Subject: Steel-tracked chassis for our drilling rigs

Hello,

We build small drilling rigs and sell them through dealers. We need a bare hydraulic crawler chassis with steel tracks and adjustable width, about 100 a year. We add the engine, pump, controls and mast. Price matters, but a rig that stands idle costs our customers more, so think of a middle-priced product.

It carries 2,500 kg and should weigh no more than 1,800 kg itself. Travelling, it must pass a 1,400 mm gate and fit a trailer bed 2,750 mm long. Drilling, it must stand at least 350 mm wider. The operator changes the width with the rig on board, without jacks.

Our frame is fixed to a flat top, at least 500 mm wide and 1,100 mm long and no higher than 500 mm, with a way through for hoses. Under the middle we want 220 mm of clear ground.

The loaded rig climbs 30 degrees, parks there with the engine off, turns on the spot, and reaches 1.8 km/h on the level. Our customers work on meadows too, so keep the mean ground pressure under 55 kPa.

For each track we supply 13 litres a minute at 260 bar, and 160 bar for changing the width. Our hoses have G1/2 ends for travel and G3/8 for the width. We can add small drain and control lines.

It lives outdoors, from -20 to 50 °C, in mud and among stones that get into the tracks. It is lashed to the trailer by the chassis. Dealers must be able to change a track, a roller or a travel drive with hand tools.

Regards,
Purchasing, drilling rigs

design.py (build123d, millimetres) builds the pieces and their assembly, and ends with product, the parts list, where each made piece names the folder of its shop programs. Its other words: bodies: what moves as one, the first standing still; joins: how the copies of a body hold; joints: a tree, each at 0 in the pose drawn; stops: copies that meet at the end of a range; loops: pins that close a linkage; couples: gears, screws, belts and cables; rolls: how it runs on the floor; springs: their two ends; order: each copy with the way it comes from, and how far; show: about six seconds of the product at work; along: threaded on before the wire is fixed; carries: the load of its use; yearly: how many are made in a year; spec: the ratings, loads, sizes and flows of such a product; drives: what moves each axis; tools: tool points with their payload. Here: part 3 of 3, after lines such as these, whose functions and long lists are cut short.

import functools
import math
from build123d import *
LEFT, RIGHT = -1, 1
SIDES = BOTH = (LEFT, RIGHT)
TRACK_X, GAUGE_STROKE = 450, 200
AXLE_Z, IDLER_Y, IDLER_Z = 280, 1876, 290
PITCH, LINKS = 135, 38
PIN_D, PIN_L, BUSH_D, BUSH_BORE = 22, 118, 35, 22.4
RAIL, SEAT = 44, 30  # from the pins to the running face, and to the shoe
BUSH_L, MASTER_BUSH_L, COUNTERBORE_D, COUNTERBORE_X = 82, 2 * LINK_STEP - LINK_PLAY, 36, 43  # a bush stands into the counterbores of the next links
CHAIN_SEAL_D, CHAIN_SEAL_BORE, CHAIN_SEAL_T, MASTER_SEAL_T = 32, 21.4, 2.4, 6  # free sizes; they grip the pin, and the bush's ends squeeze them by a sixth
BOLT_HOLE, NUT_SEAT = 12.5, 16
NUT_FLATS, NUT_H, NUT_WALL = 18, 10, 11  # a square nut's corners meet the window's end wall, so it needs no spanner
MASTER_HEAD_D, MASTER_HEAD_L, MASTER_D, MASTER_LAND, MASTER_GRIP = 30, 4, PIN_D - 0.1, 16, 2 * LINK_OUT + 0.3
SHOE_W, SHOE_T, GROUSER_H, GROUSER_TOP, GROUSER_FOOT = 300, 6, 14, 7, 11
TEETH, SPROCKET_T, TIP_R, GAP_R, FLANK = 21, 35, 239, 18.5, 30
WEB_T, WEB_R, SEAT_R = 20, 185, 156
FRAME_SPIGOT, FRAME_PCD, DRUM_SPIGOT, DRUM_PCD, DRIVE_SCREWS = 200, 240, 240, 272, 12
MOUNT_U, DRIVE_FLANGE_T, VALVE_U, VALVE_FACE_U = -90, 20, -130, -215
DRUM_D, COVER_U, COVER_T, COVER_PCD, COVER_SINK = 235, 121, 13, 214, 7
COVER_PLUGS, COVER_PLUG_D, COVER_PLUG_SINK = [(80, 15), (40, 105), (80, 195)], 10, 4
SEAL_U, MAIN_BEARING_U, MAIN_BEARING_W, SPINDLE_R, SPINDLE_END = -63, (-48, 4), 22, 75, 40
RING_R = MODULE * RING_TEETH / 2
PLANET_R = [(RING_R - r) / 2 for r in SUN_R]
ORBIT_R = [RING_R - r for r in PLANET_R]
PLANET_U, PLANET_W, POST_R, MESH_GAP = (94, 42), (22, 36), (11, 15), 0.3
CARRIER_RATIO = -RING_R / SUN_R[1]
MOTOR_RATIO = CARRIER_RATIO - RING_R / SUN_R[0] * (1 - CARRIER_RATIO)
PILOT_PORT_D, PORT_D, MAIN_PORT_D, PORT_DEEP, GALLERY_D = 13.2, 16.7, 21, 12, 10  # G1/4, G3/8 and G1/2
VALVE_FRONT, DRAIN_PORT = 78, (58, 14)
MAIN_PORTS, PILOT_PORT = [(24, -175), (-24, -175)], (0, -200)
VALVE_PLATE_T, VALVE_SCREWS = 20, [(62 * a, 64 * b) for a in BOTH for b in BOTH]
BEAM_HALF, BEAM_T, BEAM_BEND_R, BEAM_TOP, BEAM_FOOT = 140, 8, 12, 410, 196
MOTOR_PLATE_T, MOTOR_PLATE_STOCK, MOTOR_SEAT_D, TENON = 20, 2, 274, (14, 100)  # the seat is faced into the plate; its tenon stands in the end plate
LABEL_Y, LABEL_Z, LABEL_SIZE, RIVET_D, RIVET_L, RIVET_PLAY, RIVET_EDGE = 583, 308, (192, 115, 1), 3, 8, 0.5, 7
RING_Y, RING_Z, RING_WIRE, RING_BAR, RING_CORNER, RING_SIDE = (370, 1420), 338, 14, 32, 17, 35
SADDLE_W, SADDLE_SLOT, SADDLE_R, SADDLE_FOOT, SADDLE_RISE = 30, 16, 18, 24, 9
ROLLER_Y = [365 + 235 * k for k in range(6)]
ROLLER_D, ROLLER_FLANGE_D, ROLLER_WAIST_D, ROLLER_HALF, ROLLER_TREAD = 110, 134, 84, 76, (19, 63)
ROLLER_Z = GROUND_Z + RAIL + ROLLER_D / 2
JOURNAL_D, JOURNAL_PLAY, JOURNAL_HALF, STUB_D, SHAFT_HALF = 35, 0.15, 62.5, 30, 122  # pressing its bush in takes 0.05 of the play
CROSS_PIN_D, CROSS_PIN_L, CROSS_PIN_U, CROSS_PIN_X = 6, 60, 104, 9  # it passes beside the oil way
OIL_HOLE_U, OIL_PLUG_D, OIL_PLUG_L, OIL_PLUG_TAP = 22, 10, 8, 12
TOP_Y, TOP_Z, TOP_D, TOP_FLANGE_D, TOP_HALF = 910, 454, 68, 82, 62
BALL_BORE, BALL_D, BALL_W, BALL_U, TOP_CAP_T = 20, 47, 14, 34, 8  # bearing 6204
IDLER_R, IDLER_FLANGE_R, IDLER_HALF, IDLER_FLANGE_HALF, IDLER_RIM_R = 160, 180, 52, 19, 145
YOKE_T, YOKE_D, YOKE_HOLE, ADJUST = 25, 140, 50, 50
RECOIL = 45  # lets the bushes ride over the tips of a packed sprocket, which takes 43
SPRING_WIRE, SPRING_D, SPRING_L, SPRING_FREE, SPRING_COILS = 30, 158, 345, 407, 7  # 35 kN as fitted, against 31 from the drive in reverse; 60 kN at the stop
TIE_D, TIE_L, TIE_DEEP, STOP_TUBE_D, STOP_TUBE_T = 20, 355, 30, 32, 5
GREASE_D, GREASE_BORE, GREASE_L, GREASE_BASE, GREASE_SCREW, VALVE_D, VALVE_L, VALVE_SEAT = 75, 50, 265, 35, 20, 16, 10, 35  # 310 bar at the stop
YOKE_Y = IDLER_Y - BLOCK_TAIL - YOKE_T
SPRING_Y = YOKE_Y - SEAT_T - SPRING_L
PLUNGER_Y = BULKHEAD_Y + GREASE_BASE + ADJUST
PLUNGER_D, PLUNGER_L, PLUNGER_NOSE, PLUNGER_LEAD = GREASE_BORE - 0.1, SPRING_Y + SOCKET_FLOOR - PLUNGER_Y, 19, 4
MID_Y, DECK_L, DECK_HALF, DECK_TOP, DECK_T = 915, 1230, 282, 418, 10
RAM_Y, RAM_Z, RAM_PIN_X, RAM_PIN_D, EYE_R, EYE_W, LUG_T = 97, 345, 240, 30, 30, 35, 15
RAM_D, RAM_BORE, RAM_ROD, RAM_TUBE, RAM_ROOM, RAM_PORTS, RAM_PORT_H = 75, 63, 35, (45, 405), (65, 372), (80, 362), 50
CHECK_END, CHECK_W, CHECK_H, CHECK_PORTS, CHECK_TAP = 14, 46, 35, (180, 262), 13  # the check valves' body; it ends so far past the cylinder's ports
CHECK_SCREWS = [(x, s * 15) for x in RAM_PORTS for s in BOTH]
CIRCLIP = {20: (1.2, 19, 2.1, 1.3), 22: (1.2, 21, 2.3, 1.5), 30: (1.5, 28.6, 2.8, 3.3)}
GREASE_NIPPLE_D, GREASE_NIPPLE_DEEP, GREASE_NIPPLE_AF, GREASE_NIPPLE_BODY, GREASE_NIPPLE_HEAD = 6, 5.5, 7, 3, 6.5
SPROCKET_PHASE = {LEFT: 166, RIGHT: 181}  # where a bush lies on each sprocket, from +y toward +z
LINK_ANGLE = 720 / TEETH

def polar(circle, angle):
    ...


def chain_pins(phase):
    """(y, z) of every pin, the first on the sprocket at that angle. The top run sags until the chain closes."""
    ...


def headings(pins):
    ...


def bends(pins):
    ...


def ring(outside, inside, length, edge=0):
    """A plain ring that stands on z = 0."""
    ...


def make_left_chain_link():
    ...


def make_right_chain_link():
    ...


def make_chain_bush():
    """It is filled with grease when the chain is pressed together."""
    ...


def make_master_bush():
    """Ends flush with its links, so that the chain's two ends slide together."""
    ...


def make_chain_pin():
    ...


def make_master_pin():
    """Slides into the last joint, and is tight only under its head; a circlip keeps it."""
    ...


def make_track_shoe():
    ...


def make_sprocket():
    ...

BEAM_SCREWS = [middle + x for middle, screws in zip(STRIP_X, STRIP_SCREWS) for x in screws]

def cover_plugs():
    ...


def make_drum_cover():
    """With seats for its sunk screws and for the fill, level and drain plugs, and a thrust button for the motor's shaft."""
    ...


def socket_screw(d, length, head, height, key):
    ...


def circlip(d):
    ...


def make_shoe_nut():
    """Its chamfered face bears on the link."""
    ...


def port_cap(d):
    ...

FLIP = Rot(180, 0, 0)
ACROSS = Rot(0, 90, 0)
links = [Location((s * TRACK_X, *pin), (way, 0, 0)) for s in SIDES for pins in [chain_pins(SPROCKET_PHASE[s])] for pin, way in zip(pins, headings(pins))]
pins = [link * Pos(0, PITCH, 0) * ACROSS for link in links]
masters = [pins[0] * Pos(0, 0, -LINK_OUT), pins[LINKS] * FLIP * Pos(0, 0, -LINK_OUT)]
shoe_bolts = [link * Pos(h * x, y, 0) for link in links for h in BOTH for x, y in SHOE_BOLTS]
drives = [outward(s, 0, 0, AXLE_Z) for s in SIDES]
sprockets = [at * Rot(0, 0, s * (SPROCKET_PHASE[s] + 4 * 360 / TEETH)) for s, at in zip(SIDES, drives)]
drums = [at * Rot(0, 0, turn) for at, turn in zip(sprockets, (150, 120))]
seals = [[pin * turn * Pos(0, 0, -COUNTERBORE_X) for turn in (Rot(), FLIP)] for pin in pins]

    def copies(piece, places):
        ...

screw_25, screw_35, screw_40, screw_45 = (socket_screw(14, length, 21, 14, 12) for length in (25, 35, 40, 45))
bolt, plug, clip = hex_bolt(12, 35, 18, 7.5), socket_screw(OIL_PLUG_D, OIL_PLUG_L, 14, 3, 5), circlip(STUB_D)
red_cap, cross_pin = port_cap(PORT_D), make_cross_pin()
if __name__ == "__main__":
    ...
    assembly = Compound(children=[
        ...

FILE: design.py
        *copies(make_drum_cover(), [at * Pos(0, 0, COVER_U) for at in drums]),  # Drum cover
        *copies(socket_screw(6, 16, 10, 6, 5), [at * Pos(0, 0, COVER_U + COVER_T - COVER_SINK) * p for at in drums for p in PolarLocations(COVER_PCD / 2, DRIVE_SCREWS)]),  # Cover screw, thread lock
        *copies(plug, [at * Pos(*p, COVER_U + COVER_T - COVER_PLUG_SINK) for at in drums for p in cover_plugs()]),  # Gear oil plug
        *copies(socket_screw(10, 35, 16, 10, 8), [at * Pos(*p, VALVE_U - VALVE_PLATE_T) * FLIP for at in drives for p in VALVE_SCREWS]),  # Valve screw, thread lock
        *copies(red_cap, [at * Pos(*DRAIN_PORT, VALVE_FACE_U) * FLIP for at in drives]),  # Drain port cap
        *copies(port_cap(PILOT_PORT_D), [at * Plane.YZ.offset(VALVE_FRONT).location * Pos(*PILOT_PORT) for at in drives]),  # Pilot port cap
        *copies(port_cap(MAIN_PORT_D), [at * Plane.YZ.offset(VALVE_FRONT).location * Pos(*p) for at in drives for p in MAIN_PORTS]),  # Main port cap
        *copies(screw_40, [at * Pos(0, 0, MOUNT_U - MOTOR_PLATE_T) * p * FLIP for at in drives for p in PolarLocations(FRAME_PCD / 2, DRIVE_SCREWS, 15)]),  # Drive screw, thread lock
        *copies(make_sprocket(), sprockets),  # Sprocket
        *copies(screw_35, [at * Pos(0, 0, WEB_T / 2) * p for at in sprockets for p in PolarLocations(DRUM_PCD / 2, DRIVE_SCREWS)]),  # Sprocket screw, thread lock

        *copies(make_left_chain_link(), links),  # Left chain link
        *copies(make_right_chain_link(), links),  # Right chain link
        *copies(make_chain_bush(), [link * ACROSS * Pos(0, 0, -BUSH_L / 2) for k, link in enumerate(links) if k % LINKS != 1]),  # Chain bush
        *copies(make_master_bush(), [link * ACROSS * Pos(0, 0, -MASTER_BUSH_L / 2) for link in links[1::LINKS]]),  # Master bush
        *copies(ring(CHAIN_SEAL_D, CHAIN_SEAL_BORE, CHAIN_SEAL_T), [at for k, both in enumerate(seals) if k % LINKS for at in both]),  # Chain seal
        *copies(ring(CHAIN_SEAL_D, CHAIN_SEAL_BORE, MASTER_SEAL_T), [at for both in seals[::LINKS] for at in both]),  # Master seal
        *copies(make_chain_pin(), [at * Pos(0, 0, -PIN_L / 2) for k, at in enumerate(pins) if k % LINKS]),  # Chain pin
        *copies(make_master_pin(), masters),  # Master pin
        *copies(circlip(PIN_D), [at * Pos(0, 0, MASTER_GRIP) for at in masters]),  # Master pin circlip
        *copies(make_track_shoe(), links),  # Track shoe
        *copies(bolt, [at * Pos(0, 0, SEAT + SHOE_T) for at in shoe_bolts]),  # Shoe bolt, thread lock
        *copies(make_shoe_nut(), [at * Pos(0, 0, NUT_SEAT) for at in shoe_bolts]),  # Shoe nut
    ])


# ---- The product ----

HAND = {LEFT: "left", RIGHT: "right"}
ROLLERS = len(ROLLER_Y)
STRIP_SCREW, STOP_SCREW, GUIDE_BOLT, ROLLER_SCREW, YOKE_SCREW, BULKHEAD_BOLT, DRIVE_SCREW, SPROCKET_SCREW, COVER_SCREW, VALVE_SCREW, SHOE_BOLT, TIE_ROD, CHECK_SCREW = (f"{name}, thread lock" for name in (
    "Strip screw", "Stop screw", "Guide screw", "Roller screw", "Yoke screw", "Bulkhead bolt", "Drive screw", "Sprocket screw", "Cover screw", "Valve screw", "Shoe bolt", "Tie rod", "Check valve screw"))

# How many copies each side has, where that is more than one
PER_SIDE = {name: count for count, names in (
    (2, ["Base lug", "Rod lug", "Cylinder pin", "Pin circlip", "Roller flange", "Diaphragm", "Root rib", "Motor gusset", "Lashing ring", "Ring saddle", "Sliding beam", "Beam collar", "Stop block", STOP_SCREW,
         "Chain guide", "Front chain guide", "Top bearing inner ring", "Top bearing outer ring", "Idler hub", "Idler bush", "Idler thrust ring", "Hub seal ring", "Hub toric", "Holder seal ring", "Holder toric",
         "Seal holder", "Idler block", "Block pin", "Spring seat", BULKHEAD_BOLT, "Brake disc", "Main bearing inner ring", "Main bearing outer ring", "Main port cap", "Master seal"]),
    (3, ["Sleeve wall", "Guard tab", "Brake plate", "Input planet", "Output planet", "Gear oil plug"]),
    (4, ["Idler rail", "Strip shim", "Tail shim", "Grease nipple", "Guide rib", "Front guide rib", "Guide bar", "Plate rivet", YOKE_SCREW, VALVE_SCREW, CHECK_SCREW]),
    (6, ["Brake spring"]), (8, ["Wear strip", "Tail strip", GUIDE_BOLT]), (8 * len(BEAM_SCREWS), [STRIP_SCREW]), (DRIVE_SCREWS, [DRIVE_SCREW, SPROCKET_SCREW, COVER_SCREW]),
    (ROLLERS, ["Backing ring", "Roller shaft", "Roller oil plug"]), (4 * ROLLERS, [ROLLER_SCREW]),
    (2 * ROLLERS, ["Roller half", "Roller bush", "Thrust ring", "Turning seal ring", "Turning toric", "Fixed seal ring", "Fixed toric", "Collar O-ring", "Roller collar", "Collar pin"]),
    (LINKS, ["Left chain link", "Right chain link", "Track shoe"]), (LINKS - 1, ["Chain pin", "Chain bush"]), (2 * LINKS - 2, ["Chain seal"]), (4 * LINKS, [SHOE_BOLT, "Shoe nut"])) for name in names}


def named(side, *pieces, part=0, of=1):
    """One side's copies of these pieces, or one of several equal parts of them."""
    names = []
    for piece in pieces:
        count = PER_SIDE.get(piece, 1)
        names += [f"{piece}-{SIDES.index(side) * count + part * count // of + k + 1}" for k in range(count // of)]
    return names


def one(side, piece, k=0):
    return named(side, piece)[k]


def made(material, finish, *names):
    return {name: {"folder": name.lower().replace(" ", "_"), "material": material, "finish": finish} for name in names}


def bought(title, material, finish, grams, **more):
    return {"bought": title, "material": material, "finish": finish, "grams": grams, **more}


def thread(male, d, pitch, start, way, length):
    return {"male": male, "d": d, "pitch": pitch, "from": list(start), "to": [a + b * length for a, b in zip(start, way)]}


def tapped_ring(d, pitch, deep, pcd, z, first=0):
    return [thread(False, d, pitch, (*polar((0, 0, pcd / 2), math.radians(first + 360 * k / DRIVE_SCREWS)), z), DOWN, deep) for k in range(DRIVE_SCREWS)]


UP, DOWN, FORWARD, BACK, ROLLING = [0, 0, 1], [0, 0, -1], [0, 1, 0], [0, -1, 0], [-1, 0, 0]
GREY, TRACK_GREY, BLACK = "#66717d paint", "#5c5e63 paint", "#1c1c1e paint"
S355, C45, CRMO, ACETAL = "structural steel S355", "steel C45", "alloy steel 42CrMo4", "acetal (POM)"
G14, G38, G12 = (PILOT_PORT_D, 1.337), (PORT_D, 1.337), (MAIN_PORT_D, 1.814)
TRAVEL_DRIVE = "travel drive: two-speed axial piston hydraulic motor 20.7 and 10.9 cm3, 260 bar, with spring brake and two-stage planetary reducer 48.8:1"
RAM = "hydraulic cylinder 63/35 x 200, closed length 480, eye ends for 30 mm pins, flat seats for a check valve over its ports, 180 bar"
OIL_PLUG = "screw plug DIN 908 M10x1, with captive NBR seal"
FACE_SEAL, IDLER_SEAL = "floating face seal 38 x 54 x 20", "floating face seal 48 x 64 x 20"

# Socket screws are of class 12.9, and hexagon bolts of 10.9.
pieces = {
    **made(S355, GREY, "Floor plate", "Deck", "Sleeve wall", "Side plate", "Base lug", "Left side beam", "Right side beam", "Roller flange", "Diaphragm", "Root rib", "Lug rib", "Spring bulkhead", "Idler rail", "Fork cap",
           "End plate", "Motor plate", "Motor guard", "Guard tab", "Motor gusset", "Ring saddle", "Number pad", "Sliding beam", "Beam collar", "Stop block", "Rod lug",
           "Chain guide", "Front chain guide", "Guide rib", "Front guide rib", "Guide bar"),
    **made(S355, "#6b5a50 steel", "Top roller bracket"),
    **made(S355, BLACK, "Idler yoke", "Idler block", "Stop tube", "Spring seat"),
    **made(S355, "steel", "Backing ring"),
    **made("galvanised steel DX51D", "zinc steel", "Strip shim", "Tail shim"),
    **made(C45, "chrome", "Tensioner plunger"),
    **made(CRMO, BLACK, "Left chain link", "Right chain link", "Roller half", "Sprocket", "Idler"),
    **made(CRMO, TRACK_GREY, "Track shoe"),
    **made(CRMO, "blackened steel", "Chain pin", "Master pin"),
    **made(CRMO, "steel", "Idler shaft"),
    **made("case-hardening steel 16MnCr5", "blackened steel", "Chain bush", "Master bush"),
    **made(C45, BLACK, "Roller collar", "Top roller", "Top roller cap", "Idler hub", "Seal holder", "Grease cylinder"),
    **made(C45, "steel", "Roller shaft", "Thrust ring", "Top roller shaft", "Idler thrust ring"),
    **made(C45, "zinc steel", "Cylinder pin"),
    **made("phosphor bronze", "bronze", "Roller bush", "Idler bush"),
    **made(ACETAL, "black plastic", "Wear strip", "Tail strip"),
    **made("aluminium 5052-H32", "#3fae6a paint", "Data plate"),
    **{name: {"bought": size} for name, size in (
        (STRIP_SCREW, "ISO10642 M6x16"), (STOP_SCREW, "ISO4017 M12x16"), (BULKHEAD_BOLT, "ISO4017 M12x35"), (TIE_ROD, f"ROD M20x{TIE_L}"), ("Tie nut", "ISO4032 M20"), ("Lock nut", "ISO4035 M20"),
        ("Top bearing inner ring", "BEARING 6204"), ("Top bearing outer ring", "BEARING 6204"))},
    **{name: {"bought": size, "finish": "blackened steel"} for name, size in (
        (GUIDE_BOLT, "ISO4762 M14x25"), (ROLLER_SCREW, "ISO4762 M14x35"), (SPROCKET_SCREW, "ISO4762 M14x35"), (DRIVE_SCREW, "ISO4762 M14x40"), (YOKE_SCREW, "ISO4762 M14x45"),
        (COVER_SCREW, "ISO4762 M6x16"), (VALVE_SCREW, "ISO4762 M10x35"), (CHECK_SCREW, "ISO4762 M8x45"))},
    SHOE_BOLT: {"bought": "ISO4017 M12x35", "finish": TRACK_GREY},
    "Shoe nut": bought("square track nut M12, 18 x 10, class 12", "steel", "blackened steel", 15, threads=[thread(False, 12, 1.75, (0, 0, 0), DOWN, NUT_H)]),
    "Lashing ring": bought("forged D ring, 14 mm, grade 8, lashing capacity 2000 daN", CRMO, GREY, 310),
    **{name: bought(f"shaft circlip DIN 471 {d} x {CIRCLIP[d][0]}", "spring steel", "blackened steel", CIRCLIP[d][3], flexible=True) for name, d in (
        ("Pin circlip", RAM_PIN_D), ("Bracket circlip", STUB_D), ("Bearing circlip", BALL_BORE), ("Master pin circlip", PIN_D))},
    **{name: bought(OIL_PLUG, "steel", "zinc steel", 7, threads=[thread(True, OIL_PLUG_D, 1, (0, 0, 0), DOWN, OIL_PLUG_L)]) for name in ("Roller oil plug", "Top oil plug", "Idler oil plug")},
    **{name: bought(FACE_SEAL, "chilled cast iron", "blackened steel", 32) for name in ("Turning seal ring", "Fixed seal ring")},
    **{name: bought(FACE_SEAL, "rubber NBR", "black rubber", 5.5) for name in ("Turning toric", "Fixed toric")},
    "Gear oil plug": bought(OIL_PLUG, "steel", BLACK, 7, threads=[thread(True, COVER_PLUG_D, 1, (0, 0, 0), DOWN, OIL_PLUG_L)]),
    **{name: bought(IDLER_SEAL, "chilled cast iron", "blackened steel", 40) for name in ("Hub seal ring", "Holder seal ring")},
    **{name: bought(IDLER_SEAL, "rubber NBR", "black rubber", 6.6) for name in ("Hub toric", "Holder toric")},
    **{name: bought(f"slotted spring pin ISO 8752 {CROSS_PIN_D} x {CROSS_PIN_L}, heavy duty, 26.04 kN", "spring steel", "oiled spring steel", 8) for name in ("Collar pin", "Block pin")},
    **{name: bought(f"track link seal {CHAIN_SEAL_BORE} x {CHAIN_SEAL_D} x {thick}, polyurethane", "TPU", "black rubber", grams) for name, thick, grams in (("Chain seal", CHAIN_SEAL_T, 1.2), ("Master seal", MASTER_SEAL_T, 3))},
    "Collar O-ring": {"bought": "ORING 25x2.5", "material": "rubber NBR"},
    "Grease nipple": bought("grease nipple M6, DIN 71412 A, straight", "zinc steel", "zinc steel", 3.1, threads=[thread(True, GREASE_NIPPLE_D, 1, (0, 0, -GREASE_NIPPLE_DEEP), UP, GREASE_NIPPLE_DEEP)]),
    "Plate rivet": bought(f"drive rivet: round-head grooved pin ISO 8746 {RIVET_D} x {RIVET_L}", "zinc steel", "zinc steel", 0.7),
    "Top roller seal": bought("rotary shaft seal 30 x 47 x 7, type AS, nbr", "rubber NBR", "black rubber", 12),
    "Recoil spring": bought(f"track recoil compression spring EN 13906-1, wire {SPRING_WIRE}, outer {SPRING_D}, free length {SPRING_FREE}, {SPRING_COILS} active coils, 562 N/mm, "
                            "51CrV4, hot-coiled and tempered, ends closed and ground, peened and preset", "spring steel", BLACK, 18650),
    "Plunger wiper": bought("wiper ring 50 x 60 x 7, metal-cased, nbr", "rubber NBR", "black rubber", 14),
    "Plunger seal": bought("hydraulic rod seal 50 x 60 x 7, polyurethane u-cup, 400 bar", "TPU", "blue rubber", 5.8),
    "Guide ring": bought("rod guide ring 50 x 53 x 15, split", "PTFE", "brown plastic", 11, flexible=True),
    "Grease valve": bought("track adjuster grease valve M16x1.5, with captive NBR seal", "steel", "zinc steel", 90, threads=[thread(True, VALVE_D, 1.5, (0, 0, 0), DOWN, VALVE_L)]),
    "Cylinder barrel": bought(RAM, "steel", "#8b98a4 paint", 5800, threads=[thread(False, 8, 1.25, (x, y, RAM_PORT_H), DOWN, CHECK_TAP) for x, y in CHECK_SCREWS]),
    "Cylinder rod": bought(RAM, "steel", "chrome", 5400),
    "Check valve": bought("double pilot-operated check valve G3/8, to bolt over cylinder ports 282 mm apart, thermal relief at 180 bar, with captive NBR seals", "steel", "#8b98a4 paint", 3700,
                          threads=[thread(False, *G38, (x, 0, CHECK_H), DOWN, PORT_DEEP) for x in CHECK_PORTS]),

    "Port plug": bought("screw plug DIN 910 G3/8, with captive NBR seal", "steel", "#8b98a4 paint", 35, threads=[thread(True, *G38, (0, 0, 0), DOWN, 8)]),
    **{name: bought(f"threaded port cap {size}", "HDPE", f"{colour} plastic", 4, threads=[thread(True, *port, (0, 0, 0), DOWN, PORT_DEEP - 2)]) for name, size, port, colour in (
        ("Cylinder port cap", "G3/8", G38, "#b5483c"), ("Drain port cap", "G3/8", G38, "#c8281e"), ("Pilot port cap", "G1/4", G14, "black"), ("Main port cap", "G1/2", G12, "black"))},
    "Drive housing": bought(TRAVEL_DRIVE, "ductile iron", BLACK, 20000, threads=[*tapped_ring(14, 2, DRIVE_FLANGE_T, FRAME_PCD, MOUNT_U + DRIVE_FLANGE_T, 15), thread(True, 2 * SPINDLE_R, 2, (0, 0, SPINDLE_END), DOWN, 14),
                                                                                   *[thread(False, 10, 1.5, (*p, VALVE_U), UP, VALVE_PLATE_T) for p in VALVE_SCREWS]]),
    "Bearing ring nut": bought(TRAVEL_DRIVE, "steel", "steel", 450, threads=[thread(False, 2 * SPINDLE_R, 2, (0, 0, 0), UP, 13)]),
    "Gear drum": bought(TRAVEL_DRIVE, "steel", BLACK, 22000, threads=tapped_ring(14, 2, DRIVE_FLANGE_T, DRUM_PCD, -WEB_T / 2) + tapped_ring(6, 1, COVER_T + 2, COVER_PCD, COVER_U)),
    "Valve block": bought(TRAVEL_DRIVE, "ductile iron", BLACK, 9000, threads=[thread(False, *G38, (*DRAIN_PORT, VALVE_FACE_U), UP, PORT_DEEP), thread(False, *G14, (VALVE_FRONT, *PILOT_PORT), (-1, 0, 0), PORT_DEEP),
                                                                                *[thread(False, *G12, (VALVE_FRONT, *p), (-1, 0, 0), PORT_DEEP) for p in MAIN_PORTS]]),
    "Drum cover": bought(TRAVEL_DRIVE, "ductile iron", BLACK, 3900, threads=[thread(False, COVER_PLUG_D, 1, (*p, 0), UP, COVER_T - COVER_PLUG_SINK) for p in cover_plugs()]),
    **{name: bought(TRAVEL_DRIVE, "steel", "steel", grams) for name, grams in (
        ("Swash plate", 1500), ("Motor rotor", 4000), ("Motor bearing", 130), ("Brake plate", 140), ("Brake disc", 120), ("Brake piston", 850), ("Brake spring", 4), ("Main bearing inner ring", 700),
        ("Main bearing outer ring", 800), ("Housing seal ring", 450), ("Drum seal ring", 450), ("Planet carrier", 1800), ("Input planet", 900), ("Output planet", 1200))},
}
pieces["Tensioner plunger"]["threads"] = [thread(False, TIE_D, 2.5, (0, 0, PLUNGER_L), DOWN, TIE_DEEP + 4)]

bodies, joints, joins, stops, loops, couples, springs, drives = {"centre frame": ["Deck-1"]}, [], [], [], [], [], [], []


def join(how, these, *others):
    joins.extend([a, b, how] for a in these for b in others)


def pair(how, these, those):
    joins.extend([a, b, how] for a, b in zip(these, those))


def joint(side, name, kind, on, copies, at, axis, **more):
    """A body of one side and its joint, which have one name; at is (u, y, z)."""
    name = f"{HAND[side]} {name}"
    bodies[name] = copies
    joints.append({"name": name, "type": kind, "on": on if on in bodies else f"{HAND[side]} {on}", "moves": name, "at": [side * (TRACK_X + at[0]), *at[1:]], "axis": axis, **more})
    return name


def beam_of(side):
    return f"{HAND[side].title()} side beam-1"


def pin_of(side, k):
    return one(side, "Chain pin", k - 1) if k else one(side, "Master pin")


def seals_of(side, k):
    return named(side, "Chain seal", part=k - 1, of=LINKS - 1) if k else named(side, "Master seal")


def bush_of(side, k):
    """The master pin, in the first link, goes through the bush of the second."""
    return one(side, "Master bush") if k == 1 else one(side, "Chain bush", max(k - 1, 0))


def link_copies(side, k):
    own = named(side, "Left chain link", "Right chain link", "Track shoe", SHOE_BOLT, "Shoe nut", part=k, of=LINKS)
    return [pin_of(side, k), bush_of(side, k), *seals_of(side, k), *own, *([] if k else named(side, "Master pin circlip"))]


def guide_parts(side):
    """Each of a side's four chain guides, with its ribs and its bar."""
    return [(one(side, guide, end), named(side, rib, part=end, of=2), one(side, "Guide bar", 2 * which + end))
            for which, (guide, rib) in enumerate((("Chain guide", "Guide rib"), ("Front chain guide", "Front guide rib"))) for end in range(2)]


DRIVE_FIXED = ["Drive housing", "Valve block", "Swash plate", "Motor bearing", "Brake plate", "Brake piston", "Brake spring", "Main bearing inner ring", "Bearing ring nut", "Housing seal ring"]
DRIVE_TURNING = ["Gear drum", "Drum cover", "Main bearing outer ring", "Drum seal ring"]
DRIVE_GEARS = ["Motor rotor", "Brake disc", "Planet carrier", "Input planet", "Output planet"]
FIRST_LINK, CLOSING_PIN = LINKS - 2, 7  # the lowest link on the sprocket, and a pin of the top run
LINK_BEND = (-40, 6)

# The frames have fillet welds; the wall between two sleeves meets the deck by stitches at its ends only
join("weld", named(LEFT, "Sleeve wall", "Side plate") + named(RIGHT, "Sleeve wall", "Side plate"), "Deck-1", "Floor plate-1")
join("weld", ["Number pad-1"], one(LEFT, "End plate"))
join("press", named(LEFT, "Plate rivet"), beam_of(LEFT))
for side in SIDES:
    n, at = functools.partial(named, side), functools.partial(one, side)
    beam, out = beam_of(side), [side, 0, 0]

    # Side frame, pushed out by its cylinder
    frame = joint(side, "gauge", "slide", "centre frame", [beam, at("Cylinder pin", 1), at("Pin circlip", 1), *(["Data plate-1", "Number pad-1", *n("Plate rivet")] if side == LEFT else []), *n(
        "Cylinder rod", "Roller flange", "Diaphragm", "Root rib", "Lug rib", "Spring bulkhead", "Idler rail", "Fork cap", "End plate", "Motor plate", "Motor guard", "Guard tab", "Motor gusset", "Top roller bracket", "Ring saddle",
        "Sliding beam", "Beam collar", "Rod lug", "Wear strip", "Tail strip", "Strip shim", "Tail shim", STRIP_SCREW, "Stop block", "Chain guide", "Front chain guide", "Guide rib", "Front guide rib", "Guide bar", GUIDE_BOLT,
        "Roller shaft", "Thrust ring", "Fixed seal ring", "Fixed toric", "Collar O-ring", "Roller collar", "Collar pin", "Roller oil plug", ROLLER_SCREW,
        "Top roller shaft", "Top bearing inner ring", "Bearing circlip", "Bracket circlip", "Grease cylinder", "Plunger wiper", "Plunger seal", "Guide ring", BULKHEAD_BOLT, "Grease valve", "Recoil spring",
        *DRIVE_FIXED, "Drain port cap", "Pilot port cap", "Main port cap", DRIVE_SCREW, VALVE_SCREW)], (0, MID_Y - side * RAM_Y, RAM_Z), out, range=[0, GAUGE_STROKE])
    drives.append({"joint": frame, "by": n("Cylinder barrel", "Cylinder rod"), "rated": 33000, "peak": 37000, "speed": 30, "brake": True})  # pulling, at 160 and 180 bar; its check valves hold it
    stops += [{"joint": frame, "at": 0, "between": [at("Beam collar"), at("Side plate")]}, {"joint": frame, "at": GAUGE_STROKE, "between": n("Cylinder rod", "Cylinder barrel")}]
    join("weld", n("Base lug"), one(-side, "Side plate"))
    join("weld", n("Roller flange", "Diaphragm", "Root rib", "Lug rib", "Spring bulkhead", "Idler rail", "Fork cap", "End plate", "Top roller bracket", "Ring saddle", "Sliding beam", "Beam collar", "Rod lug"), beam)
    join("weld", n("Roller flange", "Motor plate", "Motor guard", "Motor gusset"), at("End plate"))
    join("weld", n("Motor guard", "Motor gusset"), at("Motor plate"))
    join("weld", n("Guard tab"), at("Motor guard"))
    pair("weld", n("Beam collar", "Diaphragm", "Root rib", "Stop block"), 4 * n("Sliding beam"))
    for guide, ribs, bar in guide_parts(side):
        join("weld", [*ribs, bar], guide)
    pair("snap", n("Pin circlip"), n("Cylinder pin"))
    for k, y in enumerate(RING_Y):
        joint(side, f"ring {k + 1}", "hinge", frame, [at("Lashing ring", k)], (BEAM_HALF + SADDLE_RISE, y, RING_Z), [0, -side, 0], range=[0, 160], slack=True)

    # Travel drive
    axle = (0, 0, AXLE_Z)
    sprocket = joint(side, "sprocket", "hinge", frame, n("Sprocket", SPROCKET_SCREW, COVER_SCREW, "Gear oil plug", *DRIVE_TURNING), axle, ROLLING)
    drives.append({"joint": sprocket, "by": n("Drive housing", "Gear drum"), "rated": 3300, "peak": 3550, "speed": 141, "brake": True})  # at 240 and 260 bar with 85% efficiency; 2 km/h in high speed
    rotor = joint(side, "motor", "hinge", frame, n("Motor rotor", "Brake disc"), axle, ROLLING)
    carrier = joint(side, "carrier", "hinge", frame, n("Planet carrier"), axle, ROLLING)
    join("press", n("Main bearing inner ring"), at("Drive housing"))
    join("press", n("Main bearing outer ring"), at("Gear drum"))
    planet_ratio = [(1 - CARRIER_RATIO) * RING_R / PLANET_R[0], RING_R / PLANET_R[1]]
    for stage, (piece, on) in enumerate((("Input planet", carrier), ("Output planet", frame))):
        for k in range(3):
            centre = polar((0, AXLE_Z, ORBIT_R[stage]), side * k * math.tau / 3)
            wheel = joint(side, f"{piece.lower()} {k + 1}", "hinge", on, [at(piece, k)], (PLANET_U[stage], *centre), ROLLING)
            couples.append({"follows": wheel, "drive": sprocket, "ratio": planet_ratio[stage], "between": [at(piece, k), at("Gear drum")], "unit": True})
    couples += [{"follows": carrier, "drive": sprocket, "ratio": CARRIER_RATIO, "between": n("Planet carrier", "Drum cover"), "unit": True},
                {"follows": rotor, "drive": sprocket, "ratio": MOTOR_RATIO, "between": n("Motor rotor", "Drum cover"), "unit": True}]

    # Rollers
    for k, y in enumerate(ROLLER_Y):
        own = functools.partial(n, part=k, of=ROLLERS)
        joint(side, f"roller {k + 1}", "hinge", frame, own("Roller half", "Backing ring", "Roller bush", "Turning seal ring", "Turning toric"), (0, y, ROLLER_Z), ROLLING)
        joins.append([*own("Roller half"), "weld"])
        join("press", own("Roller half"), *own("Backing ring"))
        join("press", own("Collar pin", "Collar O-ring"), *own("Roller shaft"))
    pair("press", n("Roller bush", "Turning toric", "Fixed toric", "Collar pin"), n("Roller half", "Roller half", "Roller collar", "Roller collar"))
    joint(side, "top roller", "hinge", frame, n("Top roller", "Top bearing outer ring", "Top roller seal", "Top roller cap", "Top oil plug"), (0, TOP_Y, TOP_Z), ROLLING)
    join("press", n("Top bearing outer ring", "Top roller seal", "Top roller cap"), at("Top roller"))
    join("press", n("Top roller bracket"), at("Top roller shaft"))
    join("press", n("Top bearing inner ring"), at("Top roller shaft"))  # a push fit between shoulder and circlip
    join("snap", n("Bearing circlip", "Bracket circlip"), at("Top roller shaft"))

    # Grease, shut in by its valve, sets and holds the plunger; the spring, held to its length by the tie rod, lets the idler give way to a stone.
    # The adjuster's range ends where a new chain is taut; as the chain wears it goes 50 further
    plunger = joint(side, "adjuster", "slide", frame, [at("Spring seat"), *n("Tensioner plunger", TIE_ROD, "Tie nut", "Lock nut", "Stop tube")],
                    (0, PLUNGER_Y, IDLER_Z), FORWARD, range=[-ADJUST, 0], holds_by="load")
    yoke = joint(side, "recoil", "slide", plunger, [at("Spring seat", 1), *n("Idler yoke", YOKE_SCREW, "Idler block", "Block pin", "Idler shaft", "Idler oil plug", "Idler thrust ring", "Seal holder", "Holder seal ring", "Holder toric")],
                 (0, YOKE_Y, IDLER_Z), FORWARD, range=[-RECOIL, 0])
    joint(side, "idler", "hinge", yoke, n("Idler", "Idler hub", "Idler bush", "Hub seal ring", "Hub toric"), (0, IDLER_Y, IDLER_Z), ROLLING)
    stops += [{"joint": plunger, "at": -ADJUST, "between": n("Tensioner plunger", "Grease cylinder")},
              {"joint": yoke, "at": 0, "between": [at("Spring seat", 1), at("Tie nut")]}, {"joint": yoke, "at": -RECOIL, "between": [at("Spring seat", 1), at("Stop tube")]}]
    springs.append({"copy": at("Recoil spring"), "from": [plunger, [side * TRACK_X, SPRING_Y, IDLER_Z]], "to": [yoke, [side * TRACK_X, SPRING_Y + SPRING_L, IDLER_Z]]})
    join("press", n("Idler hub"), at("Idler"))
    pair("press", n("Idler bush", "Hub toric", "Holder toric", "Block pin"), n("Idler hub", "Idler hub", "Seal holder", "Idler block"))
    join("press", n("Seal holder", "Block pin"), at("Idler shaft"))
    join("weld", n("Stop tube"), at("Spring seat"))
    join("press", n("Tensioner plunger"), at("Spring seat"))
    join("weld", n("Idler yoke"), at("Spring seat", 1))
    join("press", n("Plunger wiper"), at("Grease cylinder"))
    join("snap", n("Plunger seal", "Guide ring"), at("Grease cylinder"))  # folded into their grooves

    # Track: the sprocket's teeth drive the bushes, and the chain runs round without end. Here one link that lies in the sprocket is hinged
    # on its axis for three pitches, and the others hang on that one both ways round
    run = chain_pins(SPROCKET_PHASE[side])
    bend, link = bends(run), lambda k: f"{HAND[side]} link {k % LINKS + 1}"
    for k in range(FIRST_LINK, CLOSING_PIN + LINKS):
        copies = link_copies(side, k % LINKS)
        if k == FIRST_LINK:
            joint(side, f"link {k + 1}", "hinge", frame, copies, axle, ROLLING, range=[0, 3 * LINK_ANGLE], limp=True)
        else:
            joint(side, f"link {k % LINKS + 1}", "hinge", link(k - 1), copies, (0, *run[k % LINKS]), [1, 0, 0], range=[b - bend[k % LINKS] for b in LINK_BEND], limp=True)
    for k in range(FIRST_LINK - 1, CLOSING_PIN - 1, -1):
        joint(side, f"link {k + 1}", "hinge", link(k + 1), link_copies(side, k), (0, *run[k + 1]), ROLLING, range=[b - bend[k + 1] for b in LINK_BEND], limp=True)
    loops.append({"between": [link(CLOSING_PIN - 1), link(CLOSING_PIN)], "at": [side * TRACK_X, *run[CLOSING_PIN]], "axis": [1, 0, 0]})
    for k in range(LINKS):
        join("press", n("Left chain link", "Right chain link", part=k, of=LINKS), bush_of(side, k), *([pin_of(side, k)] if k else []))
    join("press", [at(f"{HAND[side].title()} chain link")], at("Master pin"))
    join("snap", n("Master pin circlip"), at("Master pin"))


def put(copies, way=None, travel=None, *path):
    """A step of assembly. Further moves, from the piece's place outward, may follow the first."""
    step = {"put": [copies] if isinstance(copies, str) else copies}
    if path:
        return {**step, "path": [[travel * a for a in way], *path]}
    return {**step, "from": way, "travel": travel} if way else step


def group(name, *steps):
    return {"group": name, "steps": list(steps)}


def both_ends(side, piece, travel, **which):
    """Two copies that go on from the inner and from the outer end of a shaft."""
    return [put(copy, [side * h, 0, 0], travel) for copy, h in zip(named(side, piece, **which), BOTH)]


def roller_steps(side, k):
    """The shell is welded, hardened and ground before anything goes into it."""
    own, name = functools.partial(named, side, part=k, of=ROLLERS), f"{HAND[side]} roller {k + 1}"
    ends, ways = functools.partial(both_ends, side, part=k, of=ROLLERS), [[side * h, 0, 0] for h in BOTH]
    collars = [group(f"{name} collar {end + 1}", put(own("Roller collar")[end]), put(own("Fixed seal ring", "Fixed toric")[end::2], ways[1 - end], 40)) for end in range(2)]
    shell = [put(own("Roller half")[0]), put(own("Backing ring"), ways[1], 50), put(own("Roller half")[1], ways[1], 50)]
    return [*collars, group(name, *shell, *ends("Roller bush", 80), put(own("Roller shaft"), ways[1], 250), *ends("Thrust ring", 80), *ends("Collar O-ring", 50),
                            *[put(own("Turning seal ring", "Turning toric")[end::2], ways[end], 80) for end in range(2)], *[put(f"@{name} collar {end + 1}", ways[end], 80) for end in range(2)],
                            put(own("Collar pin"), UP, 100), put(own("Roller oil plug"), ways[1], 30))]  # filled with oil before the plug goes in


def tensioner_steps(side):
    n, at, hand, out = functools.partial(named, side), functools.partial(one, side), HAND[side], [side, 0, 0]
    ends, ways = functools.partial(both_ends, side), [[side * h, 0, 0] for h in BOTH]
    holders = [group(f"{hand} seal holder {end + 1}", put(at("Seal holder", end)), put(n("Holder seal ring", "Holder toric")[end::2], ways[1 - end], 40)) for end in range(2)]
    # The idler is filled with oil before its plug goes in. A press holds the spring at its length while the tie nut goes on.
    return [
        *holders,
        group(f"{hand} idler wheel", put(n("Idler")), *ends("Idler hub", 80), *ends("Idler bush", 80), put(n("Idler shaft"), out, 300), *ends("Idler thrust ring", 100),
              *[put(n("Hub seal ring", "Hub toric")[end::2], ways[end], 80) for end in range(2)], *[put(f"@{hand} seal holder {end + 1}", ways[end], 80) for end in range(2)],
              put(n("Idler oil plug"), out, 30), *ends("Idler block", 60), put(n("Block pin"), UP, 100)),
        group(f"{hand} yoke", put(n("Idler yoke")), put(at("Spring seat", 1), BACK, 50)),
        group(f"{hand} grease cylinder", put(n("Grease cylinder")), put(n("Guide ring"), FORWARD, 60), put(n("Plunger seal"), FORWARD, 40), put(n("Plunger wiper"), FORWARD, 30)),
        group(f"{hand} spring unit", put(at("Spring seat")), put(n("Stop tube"), FORWARD, 50), put(n("Tensioner plunger"), BACK, 60), put(n(TIE_ROD), FORWARD, 400),
              put(n("Recoil spring"), FORWARD, 400), put(f"@{hand} yoke", FORWARD, 200), put(n("Tie nut"), FORWARD, 100), put(n("Lock nut"), FORWARD, 100),
              put(f"@{hand} idler wheel", FORWARD, 200), put(n(YOKE_SCREW), BACK, 650), put(f"@{hand} grease cylinder", BACK, 250))]


def frame_steps(side):
    n, at, hand, out, inward = functools.partial(named, side), functools.partial(one, side), HAND[side], [side, 0, 0], [-side, 0, 0]
    welded = [
        put(beam_of(side)), put(n("Beam collar", "Rod lug"), inward, 50), put(n("Sliding beam"), inward, 100), put(n("Stop block"), DOWN, 50), put(n("Lug rib"), DOWN, 250), put(n("Diaphragm", "Root rib", "Spring bulkhead"), DOWN, 250),
        put(n("Idler rail"), FORWARD, 450), put(n("Roller flange"), DOWN, 50), put(n("Fork cap", "Top roller bracket"), UP, 50),
        put(n("End plate"), BACK, 50), put(n("Motor plate"), BACK, 50), put(n("Motor gusset"), out, 350), put(n("Motor guard"), inward, 200), put(n("Guard tab"), inward, 100),
        put(n("Lashing ring"), out, 50), put(n("Ring saddle"), out, 50), *([put("Number pad-1", BACK, 500), put("Data plate-1", out, 50), put(n("Plate rivet"), out, 50)] if side == LEFT else [])]
    strips = []
    for k, way in enumerate((UP, [0, -side, 0], DOWN, [0, side, 0])):  # round the sliding beams
        strips += [put(n("Strip shim", "Tail shim")[k // 2::2], way, 30)] if k % 2 else []
        strips += [put(n("Wear strip", "Tail strip")[k::4], way, 30), put([screw for j in (k, k + 4) for screw in n(STRIP_SCREW, part=j, of=8)], way, 150)]
    fitted = [
        *strips,
        put(f"@{hand} spring unit", FORWARD, 1000), put(n(BULKHEAD_BOLT), BACK, 60, [0, 0, -250]), put(n("Grease valve"), out, 200),
        put([f"@{hand} roller {k + 1}" for k in range(ROLLERS)], DOWN, 200), put(n(ROLLER_SCREW), DOWN, 150),
        put(n("Top roller shaft"), out, 300), put(n("Bracket circlip"), inward, 60), put(f"@{hand} top wheel", out, 300),
        put(f"@{hand} drive", out, 450), put(n(DRIVE_SCREW), inward, 200)]
    return [
        *[step for k in range(ROLLERS) for step in roller_steps(side, k)], *tensioner_steps(side),
        group(f"{hand} top wheel", put(n("Top roller")), put([at("Top bearing inner ring"), at("Top bearing outer ring")], inward, 60),
              put([at("Top bearing inner ring", 1), at("Top bearing outer ring", 1)], out, 60), put(n("Top roller seal"), inward, 40)),
        # The travel drive is bought with its screws, plugs and caps in place
        group(f"{hand} drive", put(n(*DRIVE_FIXED, *DRIVE_TURNING, *DRIVE_GEARS)), put(n(COVER_SCREW, "Gear oil plug"), out, 40), put(n(VALVE_SCREW, "Drain port cap"), inward, 120), put(n("Main port cap", "Pilot port cap"), FORWARD, 120)),
        group(f"{hand} side frame", *welded, *fitted, put(n("Bearing circlip"), out, 150), put(n("Top roller cap"), out, 150), put(n("Top oil plug"), out, 150),
              put(n("Sprocket"), out, 200), put(n(SPROCKET_SCREW), out, 200))]


def track_steps(side):
    """The chain is greased and pressed together link by link, wound round its wheels, closed by the master pin and shod."""
    n, hand = functools.partial(named, side), HAND[side]
    outside = [[0, -math.sin(math.radians(way)), math.cos(math.radians(way))] for way in headings(chain_pins(SPROCKET_PHASE[side]))]
    own = [functools.partial(n, part=k, of=LINKS) for k in range(LINKS)]
    left, right, halves, links = [-1, 0, 0], [1, 0, 0], [], []
    for k in (0, *range(LINKS - 1, 0, -1)):  # each pin goes through the bush of the link before
        seals = seals_of(side, k)
        halves.append(group(f"{hand} half link {k + 1}", put(own[k]("Left chain link")), put(bush_of(side, k), right, 60), *([put(pin_of(side, k), right, 60)] if k else []), put(seals[0], right, 130)))
        if k == 0:
            halves.append(group(f"{hand} master half", put(own[k]("Right chain link")), put(seals[1], left, 30)))
            links += [put(f"@{hand} half link 1"), put(f"@{hand} master half", right, 60)]
            continue
        links += [put(f"@{hand} half link {k + 1}", left, 130), put(seals[1], right, 40), put(own[k]("Right chain link"), right, 60)]
    # The chain's ends are still apart when its last link is pressed on
    links[-3]["turn"] = {"at": [side * TRACK_X, *chain_pins(SPROCKET_PHASE[side])[2]], "axis": right, "angle": LINK_BEND[0]}
    # Each nut is held in its window while its bolt is started; here all are laid in first
    nuts = [put([nut for k in range(LINKS) for nut in own[k]("Shoe nut")[1 + side:3 + side]], [side, 0, 0], 200),
            *[put(own[k]("Shoe nut")[1 - side:3 - side], [-side, 0, 0], 40, [150 * a for a in outside[k]]) for k in range(LINKS)]]
    guides = [*[group(f"{hand} guide {k + 1}", put(guide), put([*ribs, bar], DOWN, 150)) for k, (guide, ribs, bar) in enumerate(guide_parts(side))],
              put([f"@{hand} guide {k + 1}" for k in range(4)], DOWN, 200), put(n(GUIDE_BOLT), DOWN, 200)]
    shoes = [put(own[k](piece), outside[k], 150) for k in (*range(1, LINKS), 0) for piece in ("Track shoe", SHOE_BOLT)]
    return [*halves, group(f"{hand} chain", *links),
            {"put": [f"@{hand} chain"], "in_place": "wound"}, put(n("Master pin"), [side, 0, 0], 350), put(n("Master pin circlip"), [-side, 0, 0], 30, [0, -400, 0]), *nuts, *guides, *shoes]


order = [put("Floor plate-1"), put(named(LEFT, "Sleeve wall") + named(RIGHT, "Sleeve wall"), UP, 50), *[put(named(s, "Side plate"), [s, 0, 0], 50) for s in SIDES],
         put(named(LEFT, "Base lug") + named(RIGHT, "Base lug"), UP, 150), put("Deck-1", UP, 50)]
for side in SIDES:
    n, at = functools.partial(named, side), functools.partial(one, side)
    order += [put(n("Cylinder barrel", "Cylinder rod"), [side, 0, 0], 650), put(n("Check valve"), UP, 150), put(n(CHECK_SCREW), UP, 150), put(n("Port plug", "Cylinder port cap"), UP, 150), *frame_steps(side),
              put(f"@{HAND[side]} side frame", [side, 0, 0], 650), put(n(STOP_SCREW, "Grease nipple"), DOWN, 150)]
    for k, h in enumerate((-side, side)):  # through the deck's opening
        order += [put(at("Cylinder pin", k), [0, -side, 0], 85, [-h * 130, 0, 0], [0, 0, 200]), put(at("Pin circlip", k), [0, side, 0], 12, [-h * 130, 0, 0], [0, 0, 200])]
order += track_steps(LEFT) + track_steps(RIGHT)

STEPS, PITCHES = 10, 3
CREEP = [*range(1, PITCHES * STEPS), *range(PITCHES * STEPS, -1, -1)]


def driven_to(step, gauge):
    """Every joint's place when the tracks have run so many tenths of a pitch."""
    turn, travel, (whole, rest) = LINK_ANGLE * step / STEPS, PITCH * step / STEPS, divmod(step, STEPS)
    move = {"roll": math.radians(turn) * TIP_R}
    for side, hand in HAND.items():
        first, now = (bends(chain_pins(SPROCKET_PHASE[side] - LINK_ANGLE * k / STEPS)) for k in (0, rest))
        for k in range(LINKS):
            pin = k + (CLOSING_PIN <= k < FIRST_LINK)
            move[f"{hand} link {k + 1}"] = turn if k == FIRST_LINK else now[(pin + whole) % LINKS] - first[pin]
        wheels = {"idler": IDLER_R, "top roller": TOP_D / 2, **{f"roller {k + 1}": ROLLER_D / 2 for k in range(ROLLERS)}}
        move |= {f"{hand} sprocket": turn, f"{hand} gauge": gauge, **{f"{hand} {wheel}": math.degrees(travel / r) for wheel, r in wheels.items()}}
    return {"move": {name: round(value, 4) for name, value in move.items()}, "seconds": 0.112, "steady": True}


# Supply: oil from the pump and valves of the machine that is built on the deck. Each travel drive takes 13 l/min at 260 bar through its two G1/2 ports,
# drains through G3/8, and is switched from 1 to 2 km/h through G1/4; each cylinder takes 6 l/min at 160 bar through its check valve's two G3/8 ports. The ports are capped, as it is delivered.
product = {
    "name": "Steel crawler track chassis with extendable gauge",
    "yearly": 100,
    "pieces": pieces, "bodies": bodies, "joins": joins, "joints": joints, "stops": stops, "loops": loops, "couples": couples, "springs": springs, "drives": drives,
    "rolls": {"along": FORWARD, "wheels": [[f"{HAND[s]} sprocket", one(s, "Sprocket")] for s in SIDES]},
    "tools": [{"on": "Deck-1", "at": [0, MID_Y, DECK_TOP], "payload_kg": 2500}],
    "carries": [{"on": ["Side plate-1", "Side plate-2"], "newtons": 25000}],
    "order": order,
    "show": [driven_to(step, GAUGE_STROKE * (k + 1) / len(CREEP)) for k, step in enumerate(CREEP)],
    # The width is over the tracks; each lashing ring's saddle stands 17 further out.
    "spec": {"size": [1200, 2408, None], "use": "vehicle, outdoor", "celsius": [-20, 50], "mates": [["Valve block-1", "G1/2"], ["Check valve-1", "G3/8"]],
             "grams": 1580000},
}
